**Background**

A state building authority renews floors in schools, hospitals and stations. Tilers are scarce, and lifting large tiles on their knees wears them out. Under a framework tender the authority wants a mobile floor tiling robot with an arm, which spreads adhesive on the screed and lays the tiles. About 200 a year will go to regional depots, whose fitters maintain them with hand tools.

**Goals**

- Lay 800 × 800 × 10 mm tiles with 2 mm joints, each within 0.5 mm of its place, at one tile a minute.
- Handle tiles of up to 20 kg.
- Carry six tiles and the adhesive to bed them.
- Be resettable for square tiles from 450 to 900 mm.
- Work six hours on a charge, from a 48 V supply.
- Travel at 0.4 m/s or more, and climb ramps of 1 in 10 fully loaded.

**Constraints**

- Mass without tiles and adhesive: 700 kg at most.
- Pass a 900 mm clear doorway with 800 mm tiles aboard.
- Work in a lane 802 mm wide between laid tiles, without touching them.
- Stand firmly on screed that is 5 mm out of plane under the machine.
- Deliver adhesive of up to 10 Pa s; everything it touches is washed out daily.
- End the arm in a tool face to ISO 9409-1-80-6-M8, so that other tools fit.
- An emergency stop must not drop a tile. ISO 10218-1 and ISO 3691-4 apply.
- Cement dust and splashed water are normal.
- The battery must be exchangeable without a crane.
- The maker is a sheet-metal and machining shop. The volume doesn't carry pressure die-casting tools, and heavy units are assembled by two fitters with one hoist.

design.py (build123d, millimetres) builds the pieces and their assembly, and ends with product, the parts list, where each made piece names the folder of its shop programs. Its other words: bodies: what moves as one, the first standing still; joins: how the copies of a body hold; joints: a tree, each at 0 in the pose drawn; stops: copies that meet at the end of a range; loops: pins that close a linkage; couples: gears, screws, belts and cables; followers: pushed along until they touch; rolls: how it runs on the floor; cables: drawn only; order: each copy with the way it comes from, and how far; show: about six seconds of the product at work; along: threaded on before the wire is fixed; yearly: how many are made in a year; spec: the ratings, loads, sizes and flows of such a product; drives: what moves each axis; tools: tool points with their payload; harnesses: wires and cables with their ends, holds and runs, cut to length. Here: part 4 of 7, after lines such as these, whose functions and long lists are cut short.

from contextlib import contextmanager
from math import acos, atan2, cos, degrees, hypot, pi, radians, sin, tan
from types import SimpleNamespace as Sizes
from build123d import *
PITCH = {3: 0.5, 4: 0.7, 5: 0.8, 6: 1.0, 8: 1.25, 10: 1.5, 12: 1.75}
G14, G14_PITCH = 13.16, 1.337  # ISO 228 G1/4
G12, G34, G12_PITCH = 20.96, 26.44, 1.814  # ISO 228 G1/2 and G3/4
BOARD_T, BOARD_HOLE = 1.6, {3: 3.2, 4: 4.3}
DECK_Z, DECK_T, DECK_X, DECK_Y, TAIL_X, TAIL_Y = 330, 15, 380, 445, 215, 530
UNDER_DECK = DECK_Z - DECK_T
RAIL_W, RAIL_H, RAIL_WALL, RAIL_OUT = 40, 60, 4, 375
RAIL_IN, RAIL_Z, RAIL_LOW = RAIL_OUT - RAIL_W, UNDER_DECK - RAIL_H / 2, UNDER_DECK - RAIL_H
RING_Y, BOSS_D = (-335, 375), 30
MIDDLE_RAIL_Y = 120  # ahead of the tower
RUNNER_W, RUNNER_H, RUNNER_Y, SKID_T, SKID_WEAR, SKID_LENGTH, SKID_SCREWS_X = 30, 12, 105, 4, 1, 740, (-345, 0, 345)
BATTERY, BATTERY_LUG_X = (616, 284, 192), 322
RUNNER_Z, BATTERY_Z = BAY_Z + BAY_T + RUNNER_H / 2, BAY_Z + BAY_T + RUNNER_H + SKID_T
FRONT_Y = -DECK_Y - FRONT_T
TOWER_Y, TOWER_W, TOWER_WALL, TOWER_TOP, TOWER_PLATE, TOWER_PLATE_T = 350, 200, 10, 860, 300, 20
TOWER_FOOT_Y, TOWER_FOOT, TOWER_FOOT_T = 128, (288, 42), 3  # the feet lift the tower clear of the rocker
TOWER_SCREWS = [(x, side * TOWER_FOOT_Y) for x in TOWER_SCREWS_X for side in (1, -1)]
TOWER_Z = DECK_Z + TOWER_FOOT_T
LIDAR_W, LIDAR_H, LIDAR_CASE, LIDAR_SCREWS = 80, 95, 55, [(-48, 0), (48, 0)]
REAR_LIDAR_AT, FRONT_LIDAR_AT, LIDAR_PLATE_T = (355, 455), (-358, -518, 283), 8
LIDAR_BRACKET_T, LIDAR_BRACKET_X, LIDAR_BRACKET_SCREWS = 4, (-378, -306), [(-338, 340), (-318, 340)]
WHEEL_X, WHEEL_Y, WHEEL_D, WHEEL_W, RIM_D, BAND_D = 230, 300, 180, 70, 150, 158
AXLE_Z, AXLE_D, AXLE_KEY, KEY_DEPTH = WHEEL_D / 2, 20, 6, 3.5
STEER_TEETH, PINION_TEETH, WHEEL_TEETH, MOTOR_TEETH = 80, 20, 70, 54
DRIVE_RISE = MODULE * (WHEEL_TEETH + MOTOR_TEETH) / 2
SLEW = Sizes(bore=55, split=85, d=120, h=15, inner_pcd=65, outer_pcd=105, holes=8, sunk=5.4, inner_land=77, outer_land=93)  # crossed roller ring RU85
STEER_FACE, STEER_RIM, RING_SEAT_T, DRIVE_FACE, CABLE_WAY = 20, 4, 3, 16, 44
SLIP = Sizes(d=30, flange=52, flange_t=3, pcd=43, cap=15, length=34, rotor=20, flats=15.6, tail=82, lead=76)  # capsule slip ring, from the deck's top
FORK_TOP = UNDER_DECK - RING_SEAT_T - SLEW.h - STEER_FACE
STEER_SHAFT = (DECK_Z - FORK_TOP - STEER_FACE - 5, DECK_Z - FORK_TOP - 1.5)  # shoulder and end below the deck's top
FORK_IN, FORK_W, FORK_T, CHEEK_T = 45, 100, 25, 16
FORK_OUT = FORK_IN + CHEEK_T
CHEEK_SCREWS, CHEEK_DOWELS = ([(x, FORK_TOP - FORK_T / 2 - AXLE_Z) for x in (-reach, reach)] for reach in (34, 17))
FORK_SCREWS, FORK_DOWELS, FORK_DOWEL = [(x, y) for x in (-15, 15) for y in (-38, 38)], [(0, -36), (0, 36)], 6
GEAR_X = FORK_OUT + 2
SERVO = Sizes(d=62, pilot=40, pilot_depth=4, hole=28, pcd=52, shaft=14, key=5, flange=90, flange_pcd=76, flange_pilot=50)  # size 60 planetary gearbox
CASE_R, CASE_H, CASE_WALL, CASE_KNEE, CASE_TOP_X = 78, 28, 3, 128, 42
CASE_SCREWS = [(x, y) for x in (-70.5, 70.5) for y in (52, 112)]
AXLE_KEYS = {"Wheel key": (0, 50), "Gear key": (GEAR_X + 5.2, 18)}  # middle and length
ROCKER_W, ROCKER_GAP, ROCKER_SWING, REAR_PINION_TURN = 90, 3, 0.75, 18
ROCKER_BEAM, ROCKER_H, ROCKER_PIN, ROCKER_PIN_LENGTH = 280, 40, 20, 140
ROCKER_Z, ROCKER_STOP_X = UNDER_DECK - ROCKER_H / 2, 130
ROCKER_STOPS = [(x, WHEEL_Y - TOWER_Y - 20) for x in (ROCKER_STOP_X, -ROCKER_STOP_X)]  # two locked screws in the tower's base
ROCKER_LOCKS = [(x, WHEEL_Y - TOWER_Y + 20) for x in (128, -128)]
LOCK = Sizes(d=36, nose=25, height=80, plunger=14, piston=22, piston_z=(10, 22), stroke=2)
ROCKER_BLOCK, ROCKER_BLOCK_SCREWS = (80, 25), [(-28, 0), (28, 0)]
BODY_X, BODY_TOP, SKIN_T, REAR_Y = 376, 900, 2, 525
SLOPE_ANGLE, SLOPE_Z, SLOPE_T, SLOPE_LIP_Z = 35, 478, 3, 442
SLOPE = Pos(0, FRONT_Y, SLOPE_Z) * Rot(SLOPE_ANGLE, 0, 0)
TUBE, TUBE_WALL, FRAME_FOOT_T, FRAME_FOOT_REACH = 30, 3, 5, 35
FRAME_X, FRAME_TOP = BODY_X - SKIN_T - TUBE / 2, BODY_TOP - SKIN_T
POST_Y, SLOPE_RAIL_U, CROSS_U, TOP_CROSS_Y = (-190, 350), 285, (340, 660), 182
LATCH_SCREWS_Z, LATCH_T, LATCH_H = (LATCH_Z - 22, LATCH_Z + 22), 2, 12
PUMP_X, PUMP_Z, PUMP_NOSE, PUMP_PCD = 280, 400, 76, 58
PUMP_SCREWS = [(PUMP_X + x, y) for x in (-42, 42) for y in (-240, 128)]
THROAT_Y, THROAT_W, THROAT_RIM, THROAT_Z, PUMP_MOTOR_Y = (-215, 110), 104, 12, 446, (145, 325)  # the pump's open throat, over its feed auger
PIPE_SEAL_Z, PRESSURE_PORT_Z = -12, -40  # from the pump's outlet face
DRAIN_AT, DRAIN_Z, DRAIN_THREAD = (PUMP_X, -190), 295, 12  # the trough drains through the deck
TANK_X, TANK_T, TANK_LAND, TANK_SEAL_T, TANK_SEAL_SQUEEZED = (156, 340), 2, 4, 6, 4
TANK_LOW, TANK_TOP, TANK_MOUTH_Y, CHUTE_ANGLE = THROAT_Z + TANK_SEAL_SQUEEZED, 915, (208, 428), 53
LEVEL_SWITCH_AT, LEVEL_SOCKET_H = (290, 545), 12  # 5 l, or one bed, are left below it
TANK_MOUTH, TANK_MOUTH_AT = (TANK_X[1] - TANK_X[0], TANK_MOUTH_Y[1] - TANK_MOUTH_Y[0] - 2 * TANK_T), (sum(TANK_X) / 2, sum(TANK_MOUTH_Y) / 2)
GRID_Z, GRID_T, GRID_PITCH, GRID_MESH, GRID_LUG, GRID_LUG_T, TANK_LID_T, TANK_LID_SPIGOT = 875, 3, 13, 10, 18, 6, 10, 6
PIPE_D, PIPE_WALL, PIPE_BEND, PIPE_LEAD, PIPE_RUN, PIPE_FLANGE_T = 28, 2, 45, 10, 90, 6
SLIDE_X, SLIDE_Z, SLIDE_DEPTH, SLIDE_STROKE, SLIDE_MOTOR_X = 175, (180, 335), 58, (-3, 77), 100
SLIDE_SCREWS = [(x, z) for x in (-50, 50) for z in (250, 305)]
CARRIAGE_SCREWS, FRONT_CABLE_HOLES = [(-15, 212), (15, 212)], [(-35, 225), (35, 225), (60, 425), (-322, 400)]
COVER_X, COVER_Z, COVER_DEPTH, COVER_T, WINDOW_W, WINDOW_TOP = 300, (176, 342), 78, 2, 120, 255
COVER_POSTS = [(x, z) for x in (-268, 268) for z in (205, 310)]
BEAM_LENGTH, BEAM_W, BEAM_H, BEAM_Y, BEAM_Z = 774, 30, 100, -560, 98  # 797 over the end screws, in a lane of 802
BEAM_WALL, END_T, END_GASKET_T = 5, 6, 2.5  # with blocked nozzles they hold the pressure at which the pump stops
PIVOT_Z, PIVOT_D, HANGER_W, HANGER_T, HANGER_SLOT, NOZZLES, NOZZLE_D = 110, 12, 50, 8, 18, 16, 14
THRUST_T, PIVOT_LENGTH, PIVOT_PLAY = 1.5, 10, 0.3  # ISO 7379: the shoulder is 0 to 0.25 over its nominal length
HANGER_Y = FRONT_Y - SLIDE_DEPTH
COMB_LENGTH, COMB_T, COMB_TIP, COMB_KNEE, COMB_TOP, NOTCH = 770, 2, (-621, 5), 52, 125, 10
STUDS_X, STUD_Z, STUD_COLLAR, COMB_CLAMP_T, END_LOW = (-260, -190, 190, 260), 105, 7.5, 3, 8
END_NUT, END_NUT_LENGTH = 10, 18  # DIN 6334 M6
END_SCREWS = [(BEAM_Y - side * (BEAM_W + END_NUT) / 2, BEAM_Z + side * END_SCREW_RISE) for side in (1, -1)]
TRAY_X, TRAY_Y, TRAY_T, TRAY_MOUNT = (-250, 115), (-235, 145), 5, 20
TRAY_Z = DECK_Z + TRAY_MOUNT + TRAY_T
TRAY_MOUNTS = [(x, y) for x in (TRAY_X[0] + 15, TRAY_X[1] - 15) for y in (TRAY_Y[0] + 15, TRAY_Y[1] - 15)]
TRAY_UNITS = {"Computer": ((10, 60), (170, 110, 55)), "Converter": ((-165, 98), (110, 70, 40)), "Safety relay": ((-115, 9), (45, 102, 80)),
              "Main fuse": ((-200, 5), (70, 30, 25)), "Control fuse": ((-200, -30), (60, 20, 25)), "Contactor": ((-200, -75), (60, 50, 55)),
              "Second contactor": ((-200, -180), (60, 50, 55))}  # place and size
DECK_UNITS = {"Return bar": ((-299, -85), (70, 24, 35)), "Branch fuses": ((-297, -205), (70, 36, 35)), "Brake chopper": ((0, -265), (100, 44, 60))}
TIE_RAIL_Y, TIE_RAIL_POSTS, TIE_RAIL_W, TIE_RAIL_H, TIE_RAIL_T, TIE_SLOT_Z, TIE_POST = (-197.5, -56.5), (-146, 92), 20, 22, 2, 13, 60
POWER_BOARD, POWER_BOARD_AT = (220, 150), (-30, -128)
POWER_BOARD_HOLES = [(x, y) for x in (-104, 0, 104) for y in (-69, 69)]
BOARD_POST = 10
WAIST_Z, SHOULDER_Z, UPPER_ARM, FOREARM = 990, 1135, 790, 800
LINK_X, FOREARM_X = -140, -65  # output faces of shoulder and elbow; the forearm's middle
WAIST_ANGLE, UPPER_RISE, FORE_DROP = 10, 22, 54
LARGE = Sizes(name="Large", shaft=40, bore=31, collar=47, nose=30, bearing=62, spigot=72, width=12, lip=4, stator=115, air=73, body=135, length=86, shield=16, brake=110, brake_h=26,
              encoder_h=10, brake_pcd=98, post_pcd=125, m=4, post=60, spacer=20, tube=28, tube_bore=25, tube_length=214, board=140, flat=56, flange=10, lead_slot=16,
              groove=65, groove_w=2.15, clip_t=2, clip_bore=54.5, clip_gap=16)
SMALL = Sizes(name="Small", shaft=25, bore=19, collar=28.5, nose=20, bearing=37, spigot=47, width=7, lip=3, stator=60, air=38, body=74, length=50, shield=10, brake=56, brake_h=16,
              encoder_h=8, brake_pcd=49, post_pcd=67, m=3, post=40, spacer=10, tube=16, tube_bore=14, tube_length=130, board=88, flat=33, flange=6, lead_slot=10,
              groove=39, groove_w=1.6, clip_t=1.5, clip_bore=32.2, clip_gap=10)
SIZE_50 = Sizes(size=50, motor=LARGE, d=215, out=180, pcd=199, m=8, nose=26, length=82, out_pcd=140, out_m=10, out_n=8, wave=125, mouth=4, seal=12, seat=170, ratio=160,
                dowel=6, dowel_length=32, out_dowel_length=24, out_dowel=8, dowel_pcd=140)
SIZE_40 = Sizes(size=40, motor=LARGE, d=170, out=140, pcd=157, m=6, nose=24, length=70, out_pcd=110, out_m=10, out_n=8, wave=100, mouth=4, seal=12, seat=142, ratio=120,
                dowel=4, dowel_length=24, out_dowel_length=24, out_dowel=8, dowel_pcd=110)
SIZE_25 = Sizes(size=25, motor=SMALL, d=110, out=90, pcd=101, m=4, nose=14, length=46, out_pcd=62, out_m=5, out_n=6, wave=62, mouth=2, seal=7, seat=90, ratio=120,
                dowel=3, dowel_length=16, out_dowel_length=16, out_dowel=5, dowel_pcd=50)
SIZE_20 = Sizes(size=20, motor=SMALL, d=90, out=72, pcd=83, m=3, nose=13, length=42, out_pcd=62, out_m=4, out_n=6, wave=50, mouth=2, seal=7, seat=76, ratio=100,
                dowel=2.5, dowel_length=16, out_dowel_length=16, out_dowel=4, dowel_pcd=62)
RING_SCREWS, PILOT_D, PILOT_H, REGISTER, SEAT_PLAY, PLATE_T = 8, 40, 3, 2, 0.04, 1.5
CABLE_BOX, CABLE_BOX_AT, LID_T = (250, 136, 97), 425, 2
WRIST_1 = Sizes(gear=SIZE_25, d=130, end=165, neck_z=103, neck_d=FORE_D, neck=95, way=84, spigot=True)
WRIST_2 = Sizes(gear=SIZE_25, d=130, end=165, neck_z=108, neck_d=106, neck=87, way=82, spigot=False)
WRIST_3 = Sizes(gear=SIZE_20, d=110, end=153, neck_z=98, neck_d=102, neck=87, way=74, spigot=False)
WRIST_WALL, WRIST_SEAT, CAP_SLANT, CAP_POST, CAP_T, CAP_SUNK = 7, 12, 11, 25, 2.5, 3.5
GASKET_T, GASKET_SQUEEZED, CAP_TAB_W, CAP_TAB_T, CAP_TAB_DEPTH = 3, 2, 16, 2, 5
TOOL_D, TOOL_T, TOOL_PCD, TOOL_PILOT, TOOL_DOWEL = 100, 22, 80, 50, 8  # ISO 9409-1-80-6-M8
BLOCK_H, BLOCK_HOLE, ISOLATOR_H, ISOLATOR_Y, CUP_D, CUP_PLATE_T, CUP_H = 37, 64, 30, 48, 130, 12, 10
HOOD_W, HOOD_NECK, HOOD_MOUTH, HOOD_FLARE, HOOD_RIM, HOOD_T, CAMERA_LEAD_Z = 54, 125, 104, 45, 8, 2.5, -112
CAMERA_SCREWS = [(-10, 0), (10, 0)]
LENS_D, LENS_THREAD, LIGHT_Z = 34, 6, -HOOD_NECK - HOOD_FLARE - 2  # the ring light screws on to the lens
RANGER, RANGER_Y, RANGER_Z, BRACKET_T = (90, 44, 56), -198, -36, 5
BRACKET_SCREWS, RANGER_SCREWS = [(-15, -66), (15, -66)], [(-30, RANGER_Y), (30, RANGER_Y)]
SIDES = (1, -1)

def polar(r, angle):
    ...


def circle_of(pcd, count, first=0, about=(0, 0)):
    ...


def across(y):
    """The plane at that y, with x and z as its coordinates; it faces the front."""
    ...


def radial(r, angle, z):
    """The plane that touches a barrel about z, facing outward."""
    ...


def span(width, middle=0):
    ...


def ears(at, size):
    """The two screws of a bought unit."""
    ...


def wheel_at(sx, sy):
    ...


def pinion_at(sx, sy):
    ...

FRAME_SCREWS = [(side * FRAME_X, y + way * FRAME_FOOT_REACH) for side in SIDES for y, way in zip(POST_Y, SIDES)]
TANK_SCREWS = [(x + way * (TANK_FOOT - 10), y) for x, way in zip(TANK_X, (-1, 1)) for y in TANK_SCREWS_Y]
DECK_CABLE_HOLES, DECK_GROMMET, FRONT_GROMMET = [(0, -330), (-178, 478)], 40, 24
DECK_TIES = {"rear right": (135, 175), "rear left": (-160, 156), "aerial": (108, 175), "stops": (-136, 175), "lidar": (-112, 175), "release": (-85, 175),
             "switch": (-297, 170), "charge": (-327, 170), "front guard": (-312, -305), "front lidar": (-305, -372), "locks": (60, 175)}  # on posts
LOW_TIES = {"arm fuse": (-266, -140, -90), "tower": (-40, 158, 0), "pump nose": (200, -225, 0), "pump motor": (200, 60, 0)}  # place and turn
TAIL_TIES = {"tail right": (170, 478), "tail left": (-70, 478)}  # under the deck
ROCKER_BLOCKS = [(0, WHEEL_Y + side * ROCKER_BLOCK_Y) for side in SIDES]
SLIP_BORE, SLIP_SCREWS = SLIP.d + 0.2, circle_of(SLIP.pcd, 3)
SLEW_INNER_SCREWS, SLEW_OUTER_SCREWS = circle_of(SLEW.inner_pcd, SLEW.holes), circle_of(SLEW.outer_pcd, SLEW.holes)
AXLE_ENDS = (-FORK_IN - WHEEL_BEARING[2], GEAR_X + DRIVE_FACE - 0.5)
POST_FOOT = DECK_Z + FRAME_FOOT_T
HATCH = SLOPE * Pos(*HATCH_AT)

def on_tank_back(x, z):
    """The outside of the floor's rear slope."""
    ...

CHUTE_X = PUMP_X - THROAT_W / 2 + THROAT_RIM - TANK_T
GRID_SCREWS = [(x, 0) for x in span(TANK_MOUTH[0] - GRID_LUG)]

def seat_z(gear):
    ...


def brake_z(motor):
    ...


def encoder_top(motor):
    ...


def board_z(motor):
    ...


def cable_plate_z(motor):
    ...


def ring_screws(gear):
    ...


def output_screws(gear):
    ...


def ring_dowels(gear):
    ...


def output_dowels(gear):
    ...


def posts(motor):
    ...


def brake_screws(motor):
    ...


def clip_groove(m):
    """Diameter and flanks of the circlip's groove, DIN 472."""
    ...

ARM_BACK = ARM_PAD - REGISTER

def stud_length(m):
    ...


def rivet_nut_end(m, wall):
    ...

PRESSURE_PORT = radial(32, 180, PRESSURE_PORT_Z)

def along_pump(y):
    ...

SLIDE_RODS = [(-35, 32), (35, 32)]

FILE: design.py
# ================================================================ pieces: material and finish, or what is bought
STEEL, SHEET, STAINLESS, C45 = "mild steel S235", "steel DC01", "stainless steel 304", "steel C45"
ALU, ALU_SHEET, ALU_CAST, NYLON, ACETAL, RUBBER, FOAM = "aluminium 6061-T6", "aluminium 5052-H32", "aluminium A356", "PA12", "acetal (POM)", "rubber EPDM", "foam"
GREY, DARK, TEAL, SILVER, BLACK = "#55585a paint", "#303134 paint", "#1f93ae paint", "#c4c6c9 paint", "black plastic"
MADE = {
    (STEEL, GREY): "Deck, Side rail, End rail, Lifting boss, Battery box, Battery runner, Battery door, Front plate, Tower channel, Tower base, Tower head, Fork block, "
                   "Inner cheek, Outer cheek, Front post, Rear post, Slope rail, Top rail, Cross tube, Frame foot, Slope sheet, Tile rail, Tile ledge, "
                   "Module insert, Rocker plate, Rocker beam, Tower foot, Lidar plate, Lidar bracket",
    (STEEL, "zinc steel"): "Electrics tray, Front tie rail, Rear tie rail, Rocker block, Ring seat",
    (SHEET, TEAL): "Right panel, Left panel, Panel lug, Rear cover",
    (SHEET, DARK): "Right top cover, Left top cover",
    (C45, "steel"): "Steering gear, Steering pinion, Wheel gear, Motor gear, Axle, Large rotor shaft, Small rotor shaft",
    (STAINLESS, "stainless steel"): "Tank floor, Tank roof, Outer tank side, Inner tank side, Tank chute, Tank grid, Grid lug, Hatch neck, Hatch lid, Pipe flange, Adhesive pipe, Spreader beam, "
                                    "Spreader inlet, Spreader end, Pivot boss, Comb, Comb clamp, Pivot hanger, Slotted hanger, Slide cover, Large wire tube, Small wire tube",
    (ALU, "aluminium"): "Wheel hub, Motor housing 50, Motor housing 40, Motor housing 25, Motor housing 20, Large shield, Small shield, Output flange, Tool flange, "
                        "Gripper hub, Centring plug, Strut, Lower frame, Cup plate, Outrigger",
    (ALU, DARK): "Arm foot, Turret plate, Forearm tube",
    (ALU_SHEET, "aluminium"): "Large cable plate, Small cable plate, Sensor bracket, Gripper box, Gripper box end",
    (ALU_SHEET, DARK): "Shoulder box, Shoulder box side, Shoulder box wall, Shoulder box lug, Upper arm cover, Cable box, Elbow cover plate",
    (ALU_CAST, DARK): "Shoulder housing, Upper arm, Elbow housing, Pitch housing, Turn housing, Flange housing",
    ("ABS", "#85878a plastic"): "Gear case",
    ("ABS", "#303134 plastic"): "Elbow cover",
    ("ABS", "#2f86ad plastic"): "Wrist cap, Flange cap",
    ("ABS", "#c4c6c9 plastic"): "Camera hood",
    (NYLON, SILVER): "Cable sleeve",
    (FOAM, "black rubber"): "Wrist cap gasket, Flange cap gasket, Tank seal, Hatch gasket, Shoulder box seal, Shoulder box side seal, Gripper box seal, Front cable seal, Rear cable seal",
    (RUBBER, "black rubber"): "Ledge pad, Cover seal, Mouth seal, Spreader gasket, Elbow gasket",
    (ACETAL, BLACK): "Tile strip, Tank lid, Foot block, Distributor, Battery skid",
    ("FR4", "green plastic"): "Power board, Tool board, Large driver board, Small driver board",
}
PIECES = {name: {"folder": name.lower().replace(" ", "_"), "material": material, "finish": finish} for (material, finish), names in MADE.items() for name in names.split(", ")}


def buy(name, what, finish=None, grams=None, **more):
    PIECES[name] = {"bought": what, **({"finish": finish} if finish else {}), **({"grams": grams} if grams else {}), **more}


def threads(male, d, spots, z0, z1, pitch=None):
    return [{"male": male, "d": d, "pitch": pitch or PITCH[d], "from": [x, y, z0], "to": [x, y, z1]} for x, y in spots]


def stud(d, z0, z1, pitch=None):
    return threads(True, d, [(0, 0)], z0, z1, pitch)


def socket(d, z0, z1, pitch=None):
    return threads(False, d, [(0, 0)], z0, z1, pitch)


for g, grams in ((SIZE_50, 9500), (SIZE_40, 5100), (SIZE_25, 1300), (SIZE_20, 800)):
    unit = f"strain wave reducer size {g.size}, {g.ratio}:1, hollow, with crossed roller output bearing"
    buy(f"Reducer case {g.size}", unit, "steel", 0.42 * grams)
    buy(f"Reducer output {g.size}", unit, "steel", 0.45 * grams, threads=threads(False, g.out_m, output_screws(g), 0, 2.4 * g.out_m))
    buy(f"Wave generator {g.size}", unit, "steel", 0.13 * grams)
    buy(f"Lip seal {g.size}", f"radial shaft seal NBR {g.out} x {g.d} x {g.seal}", "black rubber", material="rubber NBR")
for m, rating, bearing, holds, grams in ((LARGE, "1.9 kW 9 N m, to 3,000 rpm", "deep groove ball bearing 6908-2RS C3", "24 V, 8 N m", (1580, 650, 900)),
                                         (SMALL, "400 W 1.3 N m", "BEARING 6805-2RS C3", "48 V, 2 N m", (310, 110, 190))):
    motor, brake = f"frameless servo motor {m.stator} mm, 48 V {rating}", f"spring-applied brake {m.brake} mm, {holds}"
    buy(f"{m.name} stator", motor, "copper", grams[0])
    buy(f"{m.name} rotor", motor, "blackened steel", grams[1])
    buy(f"{m.name} bearing inner", bearing, "steel")
    buy(f"{m.name} bearing outer", bearing, "steel")
    buy(f"{m.name} wave spring", f"wave spring washer for a {m.bearing} mm bearing, 2.5 mm free, 1 mm fitted", "blackened steel", material="spring steel")
    buy(f"{m.name} circlip", f"internal circlip {m.bearing} x {m.clip_t} with inverted lugs, for a DIN 472 groove", "blackened steel", material="spring steel", flexible=True)
    buy(f"{m.name} brake", brake, "zinc steel", grams[2])
    buy(f"{m.name} brake disc", brake, "blackened steel", grams[2] / 5)
    for kind, what in (("motor", "incremental magnetic ring encoder"), ("output", "hollow shaft encoder on its own ball bearings, 20 bit absolute, counts turns without a battery,")):
        buy(f"{m.name} {kind} encoder", f"{what} {m.brake} mm, 3.3 V 25 mA", BLACK, m.brake / 2)
        buy(f"{m.name} {kind} encoder ring", f"{what} {m.brake} mm, 3.3 V 25 mA", "steel", m.brake / 2)
    buy(f"{m.name} cable bush", f"cable grommet {m.tube} x {PLATE_T}", "black rubber", material=RUBBER)
DRIVE_SERVO = "servo gear motor 48 V 400 W with driver, encoder, brake and 40:1 planetary gearbox"
STEER_SERVO = "servo gear motor 48 V 200 W with driver, absolute encoder and 25:1 planetary gearbox"
SLEWING_RING = "crossed roller slewing bearing RU85, sealed"
PUMP = "open-throat progressive cavity mortar pump 30 l/min, 12 bar, with feed auger, drain, servo gear motor and driver 48 V 750 W"
SLIDE = "ball screw slide 16 x 5, 80 mm stroke, with braked servo motor 48 V 100 W, driver and limit switches"
CAMERA = "smart camera 24 V 6 W with lens and red ring light"
buy("Drive servo", DRIVE_SERVO, BLACK, 3100, threads=threads(False, 5, circle_of(SERVO.pcd, 4, 45), 0, -12))
buy("Drive shaft", DRIVE_SERVO, "steel", 150, threads=socket(5, 33.5, 19.5))
buy("Steering servo", STEER_SERVO, BLACK, 2400)
buy("Steering shaft", STEER_SERVO, "steel", 170, threads=socket(5, STEER_SHAFT[1], STEER_SHAFT[1] - 14))
buy("Slewing outer ring", SLEWING_RING, "steel", 640)
buy("Slewing inner ring", SLEWING_RING, "steel", 360, threads=threads(False, 5, SLEW_INNER_SCREWS, SLEW.h, 0))
buy("Rocker bush", "flanged sintered bronze bush ISO 2795 20 x 26 x 20, sized to 20.05 after pressing in", "bronze")
SLIP_RING = "capsule slip ring 30 mm, IP65, 60 V, two rings of 15 A and a CAN pair"
ROCKER_LOCK = "self-contained hydraulic axle lock ram M25, 10 kN, sprung plunger, with seat valve 24 V 8 W, blocked without current"
buy("Slip ring", SLIP_RING, "aluminium", 70)
buy("Slip ring rotor", SLIP_RING, BLACK, 40)
buy("Rocker lock", ROCKER_LOCK, "zinc steel", 520, threads=stud(LOCK.nose, 0, -16, 1.5))
buy("Lock plunger", ROCKER_LOCK, "chrome", 70)
buy("Wheel bearing inner", "BEARING 6204-2RS")
buy("Wheel bearing outer", "BEARING 6204-2RS")
TYRE = f"polyurethane tyre {WHEEL_D} x {WHEEL_W} - {RIM_D} on a steel band"
buy("Tyre", TYRE, "#3a2a28 rubber", 500)
buy("Tyre band", TYRE, "steel", material=STEEL)
for key, (_, length) in AXLE_KEYS.items():
    buy(key, f"parallel key DIN 6885 A 6 x 6 x {length}", "steel")
buy("Shaft end washer", "wide washer 5.3 x 20 x 1.5", "zinc steel")
buy("Axle end washer", "wide washer 6.4 x 25 x 1.5", "zinc steel")
buy("Hoist ring", "swivel hoist ring M12, 500 kg", "#b8892b paint", material="alloy steel 42CrMo4", threads=stud(12, 0, -20))
buy("Rail plug", "ribbed tube plug 60 x 40", BLACK, material="LDPE")
buy("Battery", "lithium battery pack 48 V 180 Ah with protection board, thermistors and isolator, in a steel case with two pull handles", "#23262b paint", 80000)
buy("Door knob", "pull knob with M22 neck", "chrome", 60, threads=stud(22, 0, -12, 1.5))
buy("Computer", "fanless industrial computer 24 V 60 W with three terminated CAN ports and WLAN", "aluminium", 1400)
buy("Converter", "DC converter 48 V to 24 V 300 W", "aluminium", 550)
buy("Safety relay", "two-channel safety controller 24 V with contactor monitoring, lidar field selection and CANopen Safety", "yellow plastic", 400)
buy("Main fuse", "fuse holder with 58 V 80 A fuse", BLACK, 90)
buy("Branch fuses", "two-way fuse block with a common stud, and 58 V fuses of 60 A and 40 A", BLACK, 150)
buy("Control fuse", "fuse holder with 58 V 10 A fuse", BLACK, 50)
buy("Main switch", "battery isolator switch 60 V 100 A, single hole M22, with key", "red plastic", 180, threads=stud(22, 0, 10, 1.5))
buy("Charge socket", "two-pole panel socket 60 V 80 A with screw cap, for a charger that stands apart", BLACK, 70, threads=stud(25, 0, -12, 1.5))
buy("Return bar", "insulated bus bar with three M6 terminals, 100 A", BLACK, 90)
buy("Contactor", "DC contactor 48 V 150 A, 24 V coil, with precharge and mirror contact", BLACK, 430)
buy("Brake chopper", "brake chopper with resistor for a 48 V bus, cuts in at 57 V, 15 A", "aluminium", 480)
buy("Release button", "key-operated hold-to-run button 22 mm, two make contacts, 24 V 4 A", "yellow plastic", 50, threads=stud(22, 0, -40, 1.5))
buy("Lidar", "safety lidar 24 V 4 W, 275 degrees, with four switched field sets and Ethernet", BLACK, 800)
buy("Stop button", "emergency stop button 22 mm, two break contacts, 24 V 3 A", "red plastic", 70, threads=stud(22, 0, -40, 1.5))
buy("Status lamp", "dome lamp 50 mm, 48 V 2 W", "#35d08a plastic", 60, threads=stud(22, 0, -14, 1.5))
buy("Aerial", "WLAN rod aerial", BLACK, 80, threads=stud(22, 0, -12, 1.5))
buy("Panel nut", "lock nut M22 x 1.5", "zinc steel", threads=socket(22, 0, 5, 1.5))
buy("Gland nut", "lock nut M25 x 1.5", BLACK, material="PA6", threads=socket(25, 0, 5, 1.5))
buy("Panel handle", "recessed handle 120 x 22", BLACK, material="PA6")
buy("Panel latch", "wing screw latch M6, captive in its plate", "chrome", 50)
buy("Latch wing", "wing screw latch M6, captive in its plate", "chrome", 20, threads=stud(6, -LATCH_H, -26))
buy("Tile sensor", "side-looking laser line sensor 24 V 1 W, on its foot", "stainless steel", 140)
buy("Tile", "polished porcelain tile 800 x 800 x 10", "#a59d98 ceramic", 14500, material="ceramic", prop=True)
buy("Pump", PUMP, "stainless steel", 22000, threads=threads(False, 6, circle_of(PUMP_PCD, 4, 45), 0, -14)
    + [{"male": False, "d": G14, "pitch": G14_PITCH, "from": list(PRESSURE_PORT.origin), "to": list(PRESSURE_PORT.offset(-14).origin)},
       {"male": True, "d": G34, "pitch": G12_PITCH, "from": [0, DRAIN_Z - PUMP_Z + 16, along_pump(DRAIN_AT[1])], "to": [0, DRAIN_Z - PUMP_Z, along_pump(DRAIN_AT[1])]}])
buy("Drain cap", "stainless hexagon cap G3/4 with flat seal", "stainless steel", material=STAINLESS, threads=socket(G34, DRAIN_THREAD, 0, G12_PITCH))
buy("Level socket", "stainless weld socket G1/2", "stainless steel", material=STAINLESS, threads=socket(G12, LEVEL_SOCKET_H, 0, G12_PITCH))
buy("Level switch", "flush capacitive level switch for pastes, G1/2 with seal, 24 V 1 W, CAN", "stainless steel", 110, threads=stud(G12, 0, -LEVEL_SOCKET_H, G12_PITCH))
buy("Hatch switch", "inductive safety switch 24 V 1 W, 8 mm, flush, with two outputs", "yellow plastic", 60)
buy("Hatch stud", "shouldered weld stud M6 x 15", "stainless steel", material=STAINLESS, threads=stud(6, TANK_SEAL_SQUEEZED, 15))
buy("Hatch nut", "ISO4032 M6", "stainless steel")
buy("Pump rotor", PUMP, "chrome", 2800)
buy("Right slide", SLIDE, "blackened steel", 2400)
buy("Left slide", SLIDE, "blackened steel", 2400)
buy("Carriage", SLIDE, "aluminium", 450, threads=threads(False, 6, CARRIAGE_SCREWS, SLIDE_DEPTH, SLIDE_DEPTH - 14))
buy("Shoulder screw", "stainless shoulder screw ISO 7379 12 x 10, M10, with locking patch", "stainless steel", threads=stud(10, -PIVOT_LENGTH, -26))
buy("Thrust washer", "bronze thrust washer 12.2 x 24 x 1.5", "bronze")
buy("Pipe seal", f"ORING {PIPE_D}x3", "black rubber", material=RUBBER)
buy("Pressure switch", "flush diaphragm pressure switch G1/4, opens at 8 bar, 24 V", "stainless steel", 90, threads=stud(G14, 0, -12, G14_PITCH))
buy("End nut", "stainless coupling nut DIN 6334 M6", "stainless steel", material=STAINLESS, threads=socket(6, 0, END_NUT_LENGTH))
buy("Hose coupling", "lever coupling DN25, 16 bar, with weld socket and crimped hose tail", "stainless steel", material=STAINLESS)
buy("Inlet union", "compression union for 25 mm tube, with crimped hose tail", "stainless steel", material=STAINLESS)
buy("Comb stud", "weld stud M6 x 14", "stainless steel", material=STAINLESS, threads=stud(6, 1, 14))
buy("Comb nut", "ISO7040 M6", "stainless steel")
buy("Handle nut", "ISO4032 M3")
buy("Stop nut", "ISO4032 M12")
buy("Tray mount", "rubber buffer 20 x 20, M6 stud and socket", "black rubber", 20, threads=stud(6, 0, -10) + socket(6, TRAY_MOUNT, TRAY_MOUNT - 11))
buy("Isolator", "rubber buffer 25 x 30, M6 stud and socket", "black rubber", 30, threads=stud(6, 0, -10) + socket(6, ISOLATOR_H, ISOLATOR_H - 11))
buy("Suction cup", "flat suction cup 130 mm, NBR, G1/4", "black rubber", 120, threads=stud(G14, 0, 6, G14_PITCH))
buy("Hose elbow", "push-in elbow G1/4 for 6 mm hose", "chrome", 22, threads=stud(G14, 0, -6, G14_PITCH))
buy("Vibrator", "enclosed vibration unit 24 V 15 W", "aluminium", 160)
buy("Vacuum pump", "diaphragm vacuum pump 24 V 20 W, 30 l/min, with inlet filter and water trap", BLACK, 450)
buy("Vacuum reservoir", "vacuum reservoir 0.2 l with filter and check valve", "aluminium", 150)
buy("Valve block", "vacuum valve block 24 V 3 W with release valve and vacuum switch", "aluminium", 200)
buy("Camera", CAMERA, BLACK, 260, threads=threads(False, 4, [polar(x, -45) for x, _ in CAMERA_SCREWS], -HOOD_T, -HOOD_T - 13) + stud(LENS_D, LIGHT_Z, LIGHT_Z - LENS_THREAD, 0.5))
buy("Ring light", CAMERA, "#ff2848 plastic", 60, threads=socket(LENS_D, LIGHT_Z, LIGHT_Z - LENS_THREAD, 0.5))
buy("Range sensor", "laser range and tilt sensor 24 V 3 W", BLACK, 240, threads=threads(False, 4, RANGER_SCREWS, RANGER_Z, RANGER_Z - 10))
buy("Receiver foot", "laser height receiver 24 V 2 W", "aluminium", 130)
buy("Receiver head", "laser height receiver 24 V 2 W", "#3a1620 plastic", 200)
buy("Conduit gland", "conduit gland M25 for 27 mm conduit", BLACK, material="PA6", threads=stud(25, 0, -9, 1.5))
buy("Conduit elbow", "conduit elbow gland M25 for 27 mm conduit", BLACK, material="PA6", threads=stud(25, 0, -9, 1.5))
buy("Conduit holder", "conduit clamp for 27 mm conduit", BLACK, material="PA6")
buy("Band clamp", "worm drive band clip 110 mm with conduit clamp", "stainless steel", 50)
buy("Band holder", "worm drive band clip 110 mm with conduit clamp", BLACK, 25)
buy("Tie mount", "screw-in cable tie mount M5", BLACK, material="PA6", threads=stud(5, 0, -8))
buy("Deck grommet", "cable grommet 40 x 15", "black rubber", material=RUBBER)
buy("Front grommet", "cable grommet 24 x 8", "black rubber", material=RUBBER)
buy("Eye bolt", "eye bolt DIN 580 M8", "zinc steel", threads=stud(8, 0, -13))
RIVET_NUTS = {"Rivet nut M5": (5, TUBE_WALL), "Rivet nut M6": (6, TUBE_WALL), "Long rivet nut M6": (6, RAIL_WALL), "Short rivet nut M5": (5, SKIN_T)}
for name, (m, wall) in RIVET_NUTS.items():
    buy(name, f"knurled steel rivet nut M{m}, thin sunk head, for a {wall} mm wall", "zinc steel", set=True, threads=socket(m, -wall - 1.5, rivet_nut_end(m, wall)))

# ================================================================ places, bodies and order of assembly
PLACES, BODIES, JOINS, ORDER, JOINTS, COUPLES, DRIVES = {}, {"base": []}, [], [[]], [], [], []
CABLE_HOLDS, FOLLOWERS = {}, []
HERE, FLIP = Location(), Rot(180, 0, 0)
UP, DOWN, RIGHT, LEFT, FRONT, REAR = (0, 0, 1), (0, 0, -1), (1, 0, 0), (-1, 0, 0), (0, -1, 0), (0, 1, 0)


def frame(origin, x, z):
    return Plane(origin, x_dir=x, z_dir=z).location


def point(place, *at):
    return [round(v, 3) for v in (place * Pos(*(at or (0, 0, 0)))).position]


def heading(place, way=UP):
    return [round(v, 6) for v in ((place * Pos(*way)).position - place.position).normalized()]


def spread(place, spots, z=0, turn=HERE):
    return [place * Pos(x, y, z) * turn for x, y in spots]


def fit(piece, places, body, way=UP, travel=60, together=False):
    """Puts copies in, each coming from its own "way"; together: in one step with the last."""
    names, last = [], None
    for place in places if isinstance(places, list) else [places]:
        PLACES.setdefault(piece, []).append(place)
        names.append(f"{piece}-{len(PLACES[piece])}")
        if not together and heading(place, way) != last:
            ORDER[-1].append({"put": [], "from": (last := heading(place, way)), "travel": travel})
        ORDER[-1][-1]["put"].append(names[-1])
    BODIES.setdefault(body, []).extend(names)
    return names if isinstance(places, list) else names[0]


@contextmanager
def aside(name, way=UP, travel=200):
    """What is fitted within is built on the bench, and goes in as one."""
    ORDER.append([])
    yield
    steps = ORDER.pop()
    ORDER[-1] += [{"group": name, "steps": steps}, {"put": [f"@{name}"], "from": list(way), "travel": travel}]


def by_way_of(*moves):
    """The last step goes round a corner: its moves, from its place outward."""
    ORDER[-1][-1] = {"put": ORDER[-1][-1]["put"], "path": [list(move) for move in moves]}


def join(kind, one, *others):
    JOINS.extend([one, other, kind] for other in others)


# Every screw goes in with medium thread locker; what turns, or is shaken by the vibrators, has a locking patch to DIN 267-28 instead
SCREW_KINDS = {"Cap": "ISO4762", "Button": "ISO7380", "Sunk": "ISO10642", "Locking cap": "ISO4762", "Locking button": "ISO7380"}


def screws(kind, m, length, places, body):
    buy(name := f"{kind} screw M{m}x{length}", f"{SCREW_KINDS[kind]} M{m}x{length}" + " with locking patch" * kind.startswith("Locking"))
    return fit(name, places, body, travel=length + 12)


def dowels(d, length, places, body, tight_in):
    """Each lies with its middle at its place."""
    buy(name := f"Dowel {d}x{length}", f"ISO2338 {d}x{length}")
    join("press", tight_in, *fit(name, [place * Pos(0, 0, -length / 2) for place in places], body, travel=length + 30))


def rivet_nuts(piece, tube, places, under=0):
    """Set in the tube's wall, which lies so far under the places of their screws."""
    for nut in fit(piece, [place * Pos(0, 0, -under) for place in places], "base", travel=20):
        join("stake", nut, tube)
    return places


def standoffs(m, length, places, body):
    buy(name := f"Standoff M{m}x{length}", f"hexagon spacer M{m} x {length}, male and female", "zinc steel", threads=stud(m, 0, -stud_length(m)) + socket(m, length, length - 3 * m))
    return fit(name, places, body, travel=20)


def through_panel(piece, place, t, body, nut="Panel nut"):
    name = fit(piece, place, body)
    fit(nut, place * Pos(0, 0, -t) * FLIP, body, travel=45 if piece.endswith("button") else 14)
    return name


def bearing(kind, place, inner_body, outer_body, travel=130, way=UP):
    return fit(f"{kind} bearing inner", place, inner_body, way, travel), fit(f"{kind} bearing outer", place, outer_body, together=True)


def joint(name, on, moves, place, limits=None, kind="hinge", axis=UP):
    JOINTS.append({"name": name, "type": kind, "on": on, "moves": moves, "at": point(place), "axis": heading(place, axis), **({"range": list(limits)} if limits else {})})


def drive(name, by, rated, peak, speed, brake=True, **more):
    DRIVES.append({"joint": name, "by": list(by), "rated": rated, "peak": peak, "speed": speed, "brake": brake, **more})


DECK, FRONT_FACE, TRAY = Pos(0, 0, DECK_Z), across(FRONT_Y).location, Pos(0, 0, TRAY_Z)
LIDARS = [Pos(*REAR_LIDAR_AT, RAIL_LOW - LIDAR_PLATE_T) * Rot(0, 0, 90), Pos(*FRONT_LIDAR_AT) * Rot(0, 0, 90) * FLIP]
UNIT_COPIES = {}


def build_chassis():
    deck = fit("Deck", HERE, "base")
    join("weld", deck, *fit("Module insert", [HERE, Pos(0, 0, DECK_Z + UNDER_DECK) * Rot(0, 180, 0)], "base"))
    for side in SIDES:
        rail = fit("Side rail", frame((side * (RAIL_OUT - RAIL_W / 2), 0, RAIL_Z), LEFT, REAR), "base", FRONT)
        join("weld", rail, deck, *fit("Lifting boss", [frame((side * RAIL_OUT, y, RAIL_Z), (0, side, 0), (side, 0, 0)) for y in RING_Y], "base"))
    for rail in fit("End rail", [frame((0, y, RAIL_Z), REAR, RIGHT) for y in (DECK_Y - RAIL_W / 2, RAIL_W / 2 - DECK_Y, MIDDLE_RAIL_Y)], "base", FRONT, 80):
        join("weld", rail, deck, "Side rail-1", "Side rail-2")
    join("weld", fit("Front plate", across(-DECK_Y).location, "base"), deck, "End rail-2")
    with aside("battery box", DOWN):
        bay = fit("Battery box", HERE, "base")
        join("weld", bay, *fit("Battery runner", [Pos(0, side * RUNNER_Y, RUNNER_Z) for side in SIDES], "base", travel=300))
    join("weld", bay, "Side rail-1", "Side rail-2")
    join("weld", fit("Lidar plate", LIDARS[0], "base", DOWN), "Side rail-1")
    for side in SIDES:
        fit("Battery skid", Pos(0, side * RUNNER_Y, BATTERY_Z - SKID_T / 2), "base", RIGHT, 760)
        screws("Sunk", 4, 12, [Pos(x, side * RUNNER_Y, BATTERY_Z - SKID_WEAR) for x in SKID_SCREWS_X], "base")
    fit("Hoist ring", [place * Pos(0, 0, 4) for place in PLACES["Lifting boss"]], "base")
    for k, side in enumerate(SIDES):
        join("press", f"Side rail-{k + 1}", *fit("Rail plug", [frame((side * (RAIL_OUT - RAIL_W / 2), end * DECK_Y, RAIL_Z), RIGHT, (0, end, 0)) for end in SIDES], "base"))


def build_rocker():
    pivot = across(WHEEL_Y).location * Pos(0, ROCKER_Z)
    with aside("rocker", DOWN, 330):
        join("weld", fit("Rocker plate", HERE, "rocker"), beam := fit("Rocker beam", Pos(0, WHEEL_Y, ROCKER_Z), "rocker", DOWN))
        dowels(ROCKER_PIN, ROCKER_PIN_LENGTH, [pivot], "rocker", beam)
        for side, (x, y) in zip(SIDES, ROCKER_BLOCKS):
            with aside(f"{'rear' if side > 0 else 'front'} rocker block", (0, side, 0), 40):
                join("press", fit("Rocker block", frame((x, y, ROCKER_Z), (side, 0, 0), UP), "base"), fit("Rocker bush", frame((x, y - side * ROCKER_BLOCK[1] / 2, ROCKER_Z), RIGHT, (0, -side, 0)), "base"))
    screws("Cap", 10, 50, [place for at in ROCKER_BLOCKS for place in spread(Pos(*at), ROCKER_BLOCK_SCREWS, UNDER_DECK - ROCKER_H, FLIP)], "base")
    joint("rocker", "base", "rocker", pivot, (-ROCKER_SWING, ROCKER_SWING))
    JOINTS[-1]["holds_by"] = "load"


def build_wheel_module(name, sx, sy):
    fork, wheel, shaft, pinion = (f"{name} {part}" for part in ("fork", "wheel", "drive shaft", "pinion"))
    hub, carrier = Pos(*wheel_at(sx, sy)) * Rot(0, 0, 90 - 90 * sx), "rocker" if sy > 0 else "base"
    axle, slew = hub * frame((0, 0, AXLE_Z), REAR, RIGHT), hub * Pos(0, 0, FORK_TOP + STEER_FACE)
    motor, gear_face = axle * Pos(0, DRIVE_RISE, FORK_IN) * Rot(0, 0, 90), GEAR_X + DRIVE_FACE
    inner, outer = axle * Rot(0, 180, 0) * Pos(0, 0, FORK_IN), axle * Pos(0, 0, FORK_IN)
    with aside(f"{name} module", DOWN, 330):
        ring_gear = fit("Steering gear", hub * Pos(0, 0, FORK_TOP), fork)
        fit("Slewing outer ring", slew, fork)
        fit("Slewing inner ring", slew, carrier, together=True)
        screws("Cap", 5, 20, spread(slew, SLEW_OUTER_SCREWS, SLEW.h - SLEW.sunk), fork)
        fit("Ring seat", slew * Pos(0, 0, SLEW.h), carrier)
        crown = fit("Fork block", hub * Pos(0, 0, FORK_TOP - FORK_T), fork, DOWN)
        dowels(FORK_DOWEL, 20, spread(hub, FORK_DOWELS, FORK_TOP, FLIP), fork, crown)
        screws("Cap", 8, 40, spread(hub, FORK_SCREWS, FORK_TOP - FORK_T, FLIP), fork)
        fit("Slip ring", hub * DECK, carrier, travel=100)
        fit("Slip ring rotor", hub * DECK, fork, together=True)
        screws("Cap", 3, 8, spread(hub * DECK, SLIP_SCREWS, SLIP.flange_t), carrier)
        dowels(FORK_DOWEL, 20, spread(inner, CHEEK_DOWELS) + spread(outer, CHEEK_DOWELS), fork, crown)
        fit("Inner cheek", inner, fork)
        screws("Cap", 8, 20, spread(inner, CHEEK_SCREWS, CHEEK_T - 8.5), fork)
        with aside(f"{name} wheel set", heading(axle)):
            spindle = fit("Axle", axle, wheel)
            join("press", spindle, bearing("Wheel", axle * Pos(0, 0, AXLE_ENDS[0]), wheel, fork, 160)[0])
            fit("Wheel key", axle * radial(AXLE_D / 2 - KEY_DEPTH, 0, AXLE_KEYS["Wheel key"][0]).location, wheel)
            rim = fit("Wheel hub", axle, wheel, travel=150)
            join("glue", rim, fit("Tyre band", axle, wheel, travel=150))
            tyre = fit("Tyre", axle, wheel, together=True)
            join("press", spindle, bearing("Wheel", outer, wheel, fork)[0])
        fit("Outer cheek", outer, fork)
        screws("Cap", 8, 20, spread(outer, CHEEK_SCREWS, CHEEK_T - 8.5), fork)
        servo = fit("Drive servo", motor, fork, DOWN, 180), fit("Drive shaft", motor, shaft, together=True)
        screws("Cap", 5, 20, spread(motor, circle_of(SERVO.pcd, 4, 45), CHEEK_T - 6), fork)
        fit("Gear key", axle * radial(AXLE_D / 2 - KEY_DEPTH, 0, AXLE_KEYS["Gear key"][0]).location, wheel)
        by_way_of(Vector(heading(axle, RIGHT)) * 5, Vector(heading(axle)) * 30)
        gears = []
        for gear, washer, m, end, body in (("Motor gear", "Shaft end washer", 5, motor * Pos(0, 0, gear_face - FORK_IN), shaft), ("Wheel gear", "Axle end washer", 6, axle * Pos(0, 0, gear_face), wheel)):
            gears.append(fit(gear, end * FLIP, body, DOWN))
            fit(washer, end, body)
            screws("Locking button", m, 12, end * Pos(0, 0, 1.5), body)
        fit("Gear case", axle * Pos(0, 0, FORK_OUT), fork)
        screws("Cap", 4, 12, spread(axle, CASE_SCREWS, FORK_OUT + CASE_WALL), fork)
    screws("Cap", 5, 30, spread(hub, SLEW_INNER_SCREWS, DECK_Z), carrier)
    stand = Pos(*pinion_at(sx, sy), DECK_Z)
    mesh = Rot(0, 0, 180 / PINION_TEETH)
    end = Pos(*pinion_at(sx, sy), FORK_TOP + 1) * mesh
    with aside(f"{name} steering unit"):
        steering = fit("Steering servo", stand * FLIP, carrier), fit("Steering shaft", stand * mesh * FLIP, pinion, together=True)
        small_gear = fit("Steering pinion", end, pinion, DOWN)
        fit("Shaft end washer", end * FLIP, pinion)
        screws("Locking button", 5, 12, end * FLIP * Pos(0, 0, 1.5), pinion)
    screws("Cap", 5, 16, spread(stand, circle_of(SERVO.flange_pcd, 4), 8), carrier)
    joint(f"{name} steering", carrier, fork, slew * Pos(0, 0, SLEW.h / 2), (-100, 100))
    joint(pinion, carrier, pinion, stand)
    joint(wheel, fork, wheel, axle, axis=(0, 0, -sx))
    joint(shaft, fork, shaft, motor, axis=(0, 0, -sx))
    COUPLES.append({"follows": pinion, "drive": f"{name} steering", "ratio": -STEER_TEETH / PINION_TEETH, "between": [small_gear, ring_gear]})
    COUPLES.append({"follows": shaft, "drive": wheel, "ratio": -WHEEL_TEETH / MOTOR_TEETH, "between": gears})
    drive(f"{name} steering", steering, 55, 160, 180, False)
    drive(wheel, servo, 58, 80, 340)
    return [wheel, tyre]

def build_base_inside():
    tower = Pos(0, TOWER_Y, TOWER_Z)
    with aside("tower"):
        base = fit("Tower base", tower, "base")
        front, rear = (fit("Tower channel", tower * Pos(0, 0, TOWER_PLATE_T) * Rot(0, 0, turn), "base") for turn in (0, 180))
        join("weld", front, base, rear, head := fit("Tower head", Pos(0, TOWER_Y, TOWER_TOP - TOWER_PLATE_T), "base"))
        join("weld", rear, base, head)
        join("weld", base, *fit("Tower foot", [tower * Pos(0, side * TOWER_FOOT_Y, -TOWER_FOOT_T) for side in SIDES], "base", DOWN))
    for side in SIDES:
        screws("Cap", 12, 35, spread(tower, [spot for spot in TOWER_SCREWS if spot[0] * side > 0], TOWER_PLATE_T), "base")
        by_way_of((0, 0, 200), (side * 300, 0, 0))
    tip = (ROCKER_STOP_X + 6) * tan(radians(ROCKER_SWING)) - TOWER_FOOT_T
    for name, spot in zip(("right", "left"), ROCKER_STOPS):
        with aside(f"{name} rocker stop", UP, 50):
            screws("Cap", 12, 40, tower * Pos(*spot, tip + 40), "base")
            fit("Stop nut", tower * Pos(*spot, TOWER_PLATE_T), "base", DOWN)
    for name, place in zip(("right lock", "left lock"), spread(tower, ROCKER_LOCKS, TOWER_PLATE_T)):
        fit("Rocker lock", place, "base", travel=40)
        FOLLOWERS.append({"joint": name, "between": [fit("Lock plunger", place, name, together=True), "Rocker plate-1"], "toward": -1})
        joint(name, "base", name, place, span(2 * LOCK.stroke), "slide")
    fit("Battery", Pos(0, 0, BATTERY_Z), "base", RIGHT, 760)
    for sx in SIDES:
        screws("Cap", 8, 18, [Pos(sx * BATTERY_LUG_X, sy * RUNNER_Y, BATTERY_Z + 4) for sy in SIDES], "base")
        by_way_of((0, 0, 30), (sx * 150, 0, 0))
    fit("Lidar bracket", HERE, "base", FRONT)
    screws("Button", 6, 12, spread(FRONT_FACE, LIDAR_BRACKET_SCREWS, LIDAR_BRACKET_T), "base")
    for place in LIDARS:
        fit("Lidar", place, "base", DOWN, 100)
        screws("Cap", 5, 12, spread(place, LIDAR_SCREWS, -6, FLIP), "base")
    for name, at in TAIL_TIES.items():
        fit_tie_mount(name, Pos(*at, UNDER_DECK) * Rot(0, 0, 90) * FLIP, "base")
    fit("Deck grommet", spread(DECK, DECK_CABLE_HOLES), "base")
    fit("Front grommet", spread(FRONT_FACE, FRONT_CABLE_HOLES), "base")
    standoffs(5, TIE_POST, spread(DECK, DECK_TIES.values()), "base")
    for name, at in DECK_TIES.items():
        fit_tie_mount(name, DECK * Pos(*at, TIE_POST), "base")
    for name, (x, y, turn) in LOW_TIES.items():
        fit_tie_mount(name, DECK * Pos(x, y) * Rot(0, 0, turn), "base")
    fit_units(DECK_UNITS, DECK)
    fit("Tray mount", spread(DECK, TRAY_MOUNTS), "base")
    with aside("electrics", UP, 560):
        fit("Electrics tray", TRAY * Pos(0, 0, -TRAY_T), "base")
        fit_units(TRAY_UNITS, TRAY)
        fit_board("Power board", TRAY * Pos(*POWER_BOARD_AT), POWER_BOARD_HOLES, "base")
        for rail, y in zip(("Front tie rail", "Rear tie rail"), TIE_RAIL_Y):
            standoffs(5, TIE_POST, [TRAY * Pos(x, y) for x in TIE_RAIL_POSTS], "base")
            fit(rail, TRAY * Pos(0, y, TIE_POST), "base")
            screws("Button", 5, 12, [TRAY * Pos(x, y, TIE_POST + TIE_RAIL_T) for x in TIE_RAIL_POSTS], "base")
    screws("Button", 6, 12, spread(TRAY, TRAY_MOUNTS), "base")


def fit_units(units, floor):
    for unit, (at, size) in units.items():
        UNIT_COPIES[unit] = fit(unit.replace("Second c", "C"), floor * Pos(*at), "base", travel=100), floor * Pos(*at, size[2])
        screws("Cap", 4, 8, spread(floor, ears(at, size), 3), "base")


def fit_tie_mount(name, place, body):
    CABLE_HOLDS[name] = fit("Tie mount", place, body), place


def fit_board(piece, place, holes, body):
    standoffs(3, BOARD_POST, spread(place, holes), body)
    fit(piece, place * Pos(0, 0, BOARD_POST), body, travel=100)
    screws("Cap", 3, 6, spread(place, holes, BOARD_POST + BOARD_T), body)


PIPE = FRONT_FACE * Pos(PUMP_X, PUMP_Z, PIPE_FLANGE_T)
COUPLING = PIPE * frame((-PIPE_BEND - PIPE_RUN, 0, PIPE_LEAD + PIPE_BEND), UP, LEFT)
LEVEL_PORT = on_tank_back(*LEVEL_SWITCH_AT).location
INLET = Pos(0, BEAM_Y, BEAM_Z + BEAM_H / 2)
PIVOTS = [across(HANGER_Y - HANGER_T / 2).location * Pos(side * SLIDE_X, PIVOT_Z) for side in SIDES]


def build_adhesive_system():
    outlet = across(-DECK_Y).location * Pos(PUMP_X, PUMP_Z)
    pump = fit("Pump", outlet, "base", REAR, 200), fit("Pump rotor", outlet, "pump rotor", together=True)
    screws("Cap", 8, 20, spread(DECK, PUMP_SCREWS, 8), "base")
    joint("pump", "base", "pump rotor", outlet * Pos(0, 0, along_pump(THROAT_Y[1] + 15)))
    drive("pump", pump, 22, 60, 1800, False)
    fit("Pressure switch", outlet * PRESSURE_PORT.location, "base", travel=20)
    fit("Drain cap", Pos(*DRAIN_AT, DRAIN_Z), "base", DOWN, 20)
    fit("Pipe seal", outlet * Pos(0, 0, PIPE_SEAL_Z), "base")
    join("glue", pump[0], fit("Tank seal", Pos(0, 0, THROAT_Z), "base"))
    grid = Pos(*TANK_MOUTH_AT, GRID_Z)
    with aside("tank", UP, 560):
        floor, inner = fit("Tank floor", HERE, "base"), fit("Inner tank side", Pos(TANK_X[0], 0), "base", LEFT)
        join("weld", floor, inner, chute := fit("Tank chute", Pos(CHUTE_X, 0, TANK_LOW + TANK_T) * Rot(0, CHUTE_ANGLE, 90), "base"), roof := fit("Tank roof", HERE, "base", travel=320))
        join("weld", inner, chute, roof)
        join("weld", outer := fit("Outer tank side", Pos(TANK_X[1], 0), "base", RIGHT), floor, roof)
        join("weld", roof, fit("Hatch neck", HATCH, "base"))
        join("weld", floor, fit("Level socket", LEVEL_PORT, "base"))
        for wall, lug in zip((inner, outer), fit("Grid lug", spread(grid, GRID_SCREWS, -GRID_LUG_T), "base")):
            join("weld", wall, lug)
        fit("Tank grid", grid, "base")
        screws("Button", 5, 12, spread(grid, GRID_SCREWS, GRID_T), "base")
        fit("Level switch", LEVEL_PORT * Pos(0, 0, LEVEL_SOCKET_H), "base", travel=25)
    screws("Cap", 6, 12, spread(DECK, TANK_SCREWS, TANK_T), "base")
    with aside("adhesive pipe", FRONT):
        pipe = fit("Adhesive pipe", PIPE, "base")
        join("weld", pipe, fit("Pipe flange", PIPE * FLIP, "base"), fit("Hose coupling", COUPLING, "base"))
    screws("Cap", 6, 25, spread(PIPE, circle_of(PUMP_PCD, 4, 45)), "base")
    slides = []
    for side, slide, carriage in zip(SIDES, ("Right slide", "Left slide"), ("right carriage", "left carriage")):
        place = FRONT_FACE * Pos(side * SLIDE_X, 0)
        slides.append((fit(slide, place, "base"), fit("Carriage", place, carriage, together=True)))
        screws("Cap", 6, 12, spread(place, SLIDE_SCREWS, 6), "base")
    face = across(BEAM_Y - BEAM_W / 2).location
    with aside("spreader", FRONT):
        beam = fit("Spreader beam", frame((0, BEAM_Y, BEAM_Z), REAR, RIGHT), "spreader")
        join("weld", beam, fit("Spreader inlet", INLET, "spreader"))
        join("weld", beam, *fit("Pivot boss", [frame((side * SLIDE_X, BEAM_Y + BEAM_W / 2, PIVOT_Z), RIGHT, REAR) for side in SIDES], "spreader"))
        join("weld", beam, *fit("Comb stud", [face * Pos(x, STUD_Z) for x in STUDS_X], "spreader"))
        at_end = lambda side, reach: [frame((side * (BEAM_LENGTH / 2 + reach), y, z), REAR, (side, 0, 0)) for y, z in END_SCREWS]
        for side in SIDES:
            join("weld", beam, *fit("End nut", at_end(side, GASKET_SQUEEZED - END_NUT_LENGTH), "spreader"))
        fit("Distributor", frame((0, BEAM_Y, BEAM_Z), RIGHT, FRONT), "spreader", RIGHT, BEAM_LENGTH + 10)
        for side, way in zip(SIDES, (UP, DOWN)):
            with aside(f"{'right' if side > 0 else 'left'} spreader end", (side, 0, 0), 60):
                join("glue", *(fit(piece, Plane.YZ.offset(side * (BEAM_LENGTH / 2 + reach + t / 2) - t / 2).location, "spreader", way)
                               for piece, reach, t in (("Spreader gasket", GASKET_SQUEEZED - END_GASKET_T, END_GASKET_T), ("Spreader end", GASKET_SQUEEZED, END_T))))
            screws("Button", 6, 16, at_end(side, GASKET_SQUEEZED + END_T), "spreader")
        fit("Comb", HERE, "spreader", FRONT, 80)
        fit("Comb clamp", [face * Pos(side * sum(STUDS_X[2:]) / 2, STUD_Z, COMB_T) for side in SIDES], "spreader")
        fit("Comb nut", [face * Pos(x, STUD_Z, COMB_T + COMB_CLAMP_T) for x in STUDS_X], "spreader")
        for side, plate, pivot, carriage in zip(SIDES, ("Pivot hanger", "Slotted hanger"), PIVOTS, ("right carriage", "left carriage")):
            boss = pivot * FLIP * Pos(0, 0, -HANGER_T / 2 - THRUST_T)
            fit("Thrust washer", boss, "spreader")
            fit(plate, across(HANGER_Y).location * Pos(side * SLIDE_X, 0), carriage, DOWN)
            fit("Thrust washer", boss * Pos(0, 0, PIVOT_LENGTH - THRUST_T), "spreader")
            fit("Shoulder screw", boss * Pos(0, 0, PIVOT_LENGTH), "spreader")
    for side, carriage in zip(SIDES, ("right carriage", "left carriage")):
        screws("Cap", 6, 20, spread(across(HANGER_Y).location * Pos(side * SLIDE_X, 0), CARRIAGE_SCREWS, HANGER_T), carriage)
    guides = [FRONT_FACE * Pos(side * SLIDE_X, CARRIAGE_SCREWS[0][1], SLIDE_RODS[0][1]) for side in SIDES]
    joint("spreader lift", "base", "right carriage", guides[0], SLIDE_STROKE, "slide", REAR)
    joint("spreader roll", "right carriage", "spreader", PIVOTS[0], (-2, 2))
    JOINTS[-1]["after"] = {"spreader lift": 30}
    joint("left slide", "base", "left carriage", guides[1], SLIDE_STROKE, "slide", REAR)
    drive("spreader lift", slides[0], 350, 1000, 200)
    drive("spreader roll", slides[1], 120, 350, 30, **{"with": "spreader lift"})
    standoffs(5, COVER_DEPTH - COVER_T, spread(FRONT_FACE, COVER_POSTS), "base")


ALONG_SLOPE = Rot(-90, 0, 0)


def build_body_frame():
    with aside("body frame", UP, 600):
        rails = []
        for side in SIDES:
            x = side * FRAME_X
            with aside(f"{'right' if side > 0 else 'left'} side frame", (side, 0, 0)):
                top = fit("Top rail", Pos(x, 0, FRAME_TOP - TUBE / 2) * ALONG_SLOPE, "base")
                join("weld", top, slope := fit("Slope rail", SLOPE * Pos(x, 0, -SLOPE_T - TUBE / 2) * ALONG_SLOPE, "base", DOWN))
                for post, y, rail, turn in zip(("Front post", "Rear post"), POST_Y, (slope, top), (0, 180)):
                    join("weld", fit(post, Pos(x, y, POST_FOOT), "base", DOWN), rail, fit("Frame foot", Pos(x, y, DECK_Z) * Rot(0, 0, turn), "base", DOWN))
            rails.append((slope, slope, top))
            if side > 0:
                seats = [SLOPE * Pos(0, u, -SLOPE_T - TUBE / 2) for u in CROSS_U] + [Pos(0, TOP_CROSS_Y, FRAME_TOP - TUBE / 2)]
                tubes = fit("Cross tube", [seat * frame((0, 0, 0), REAR, LEFT) for seat in seats], "base")
        for tube, *ends in zip(tubes, *rails):
            join("weld", tube, *ends)
    for side in SIDES:
        screws("Cap", 8, 16, spread(DECK, [spot for spot in FRAME_SCREWS if spot[0] * side > 0], FRAME_FOOT_T), "base")
        by_way_of((0, 0, 30), (side * 150, 0, 0))


WAIST = frame((0, TOWER_Y, WAIST_Z), FRONT, DOWN)
TURRET = Pos(0, TOWER_Y) * Rot(0, 0, WAIST_ANGLE)
UPPER = TURRET * Pos(0, 0, SHOULDER_Z) * Rot(-UPPER_RISE, 0, 0)
FORE = UPPER * Pos(0, -UPPER_ARM) * Rot(UPPER_RISE + FORE_DROP, 0, 0)
PITCH_X = FOREARM_X - WRIST_1.neck_z
WRIST = FORE * Pos(PITCH_X - WRIST_2.neck, -FOREARM) * Rot(-FORE_DROP, 0, 0)
SHOULDER = TURRET * frame((LINK_X, 0, SHOULDER_Z), DOWN, RIGHT)
LINK = UPPER * frame((LINK_X, 0, 0), FRONT, LEFT)
ELBOW = FORE * frame((LINK_X, 0, 0), FRONT, RIGHT)
WRIST_PITCH = FORE * frame((PITCH_X, -FOREARM, 0), REAR, RIGHT)
WRIST_TURN = WRIST * frame((0, -WRIST_2.neck_z, 0), RIGHT, REAR)
FLANGE = WRIST * frame((0, -WRIST_2.neck_z - WRIST_3.neck, -WRIST_3.neck_z), REAR, UP)
TOOL = FLANGE * Pos(0, 0, -TOOL_T) * Rot(0, 0, -90 - WAIST_ANGLE)
ARM_BOX = LINK * Pos(CABLE_BOX_AT, 0, ARM_BACK) * FLIP
AXES = {}


def build_joint(name, gear, place, output, housing, fixed, moving):
    """Motor, reducer, brake and encoders are built as a cartridge, which slides into the housing; the board follows from the cap's side."""
    m, rotor = gear.motor, f"{name} rotor"
    base = place * Pos(0, 0, gear.length)
    at = lambda z: base * Pos(0, 0, z)
    shell = fit(housing, place, fixed)
    with aside(f"{name} cartridge", heading(place, DOWN), 260):
        can = fit(f"Motor housing {gear.size}", base, fixed)
        inner, outer = bearing(m.name, at(m.lip), rotor, fixed, way=DOWN)
        join("press", can, outer)
        fit(f"{m.name} circlip", at(clip_groove(m)[1]), fixed, DOWN, 20)
        join("glue", can, stator := fit(f"{m.name} stator", base, fixed, travel=90))
        join("press", shaft := fit(f"{m.name} rotor shaft", base, rotor, DOWN, 140), inner)
        join("glue", shaft, magnets := fit(f"{m.name} rotor", base, rotor, travel=130))
        join("press", shaft, bearing(m.name, at(m.length), rotor, fixed)[0])
        fit(f"{m.name} wave spring", at(m.length + m.width), fixed)
        fit(f"{m.name} shield", at(m.length), fixed, travel=80)
        screws("Cap", m.m, 25 if m is LARGE else 16, spread(base, circle_of(m.post_pcd, 3), brake_z(m)), fixed)
        dowels(gear.dowel, gear.dowel_length, spread(base, ring_dowels(gear), m.flange / 2, FLIP), fixed, can)
        case, driven = fit(f"Reducer case {gear.size}", place, fixed, DOWN), fit(f"Reducer output {gear.size}", output, moving, together=True)
        join("press", shaft, wave := fit(f"Wave generator {gear.size}", place, rotor, together=True))
        dowels(gear.out_dowel, gear.out_dowel_length, spread(output, output_dowels(gear), 0, FLIP), moving, driven)
        top = encoder_top(m)
        join("glue", driven, tube := fit(f"{m.name} wire tube", at(top) * FLIP, moving, DOWN, m.tube_length + 30))
        brake = fit(f"{m.name} brake", at(brake_z(m)), fixed)
        join("glue", shaft, fit(f"{m.name} brake disc", at(brake_z(m)), rotor, together=True))
        encoders = []
        for kind, z, carrier, body in (("motor", top - 2 * m.encoder_h, shaft, rotor), ("output", top - m.encoder_h, tube, moving)):
            encoders.append(fit(f"{m.name} {kind} encoder", at(z), fixed))
            join("glue", carrier, fit(f"{m.name} {kind} encoder ring", at(z), body, together=True))
        screws("Cap", m.m, 55 if m is LARGE else 40, spread(base, brake_screws(m), top), fixed)
        standoffs(m.m, m.post, spread(base, posts(m), brake_z(m)), fixed)
    screws("Cap", gear.m, 5 * round((seat_z(gear) - gear.nose + 2 * gear.m) / 5), spread(place, ring_screws(gear), gear.nose, FLIP), fixed)
    join("press", shell, fit(f"Lip seal {gear.size}", place * Pos(0, 0, gear.mouth + 1), fixed, DOWN))
    board = fit(f"{m.name} driver board", at(board_z(m)), fixed)
    standoffs(m.m, m.spacer, spread(base, posts(m), board_z(m) + BOARD_T), fixed)
    plate = fit(f"{m.name} cable plate", at(cable_plate_z(m)), fixed)
    fit(f"{m.name} cable bush", at(cable_plate_z(m) + PLATE_T), fixed)
    over_plate = spread(base, posts(m), cable_plate_z(m) + PLATE_T)
    screws("Cap", 4, 8, over_plate, fixed) if m is LARGE else standoffs(3, CAP_POST, over_plate, fixed)
    AXES[name] = Sizes(motor=m, gear=gear, base=base, place=place, fixed=fixed, stator=stator, rotor=magnets, wave=wave, case=case, driven=driven, brake=brake, encoders=encoders, board=board, plate=plate)


def fit_gland(name, place, t, body, piece="Conduit gland"):
    CABLE_HOLDS[name] = through_panel(piece, place, t, body, "Gland nut") if t else fit(piece, place, body), place
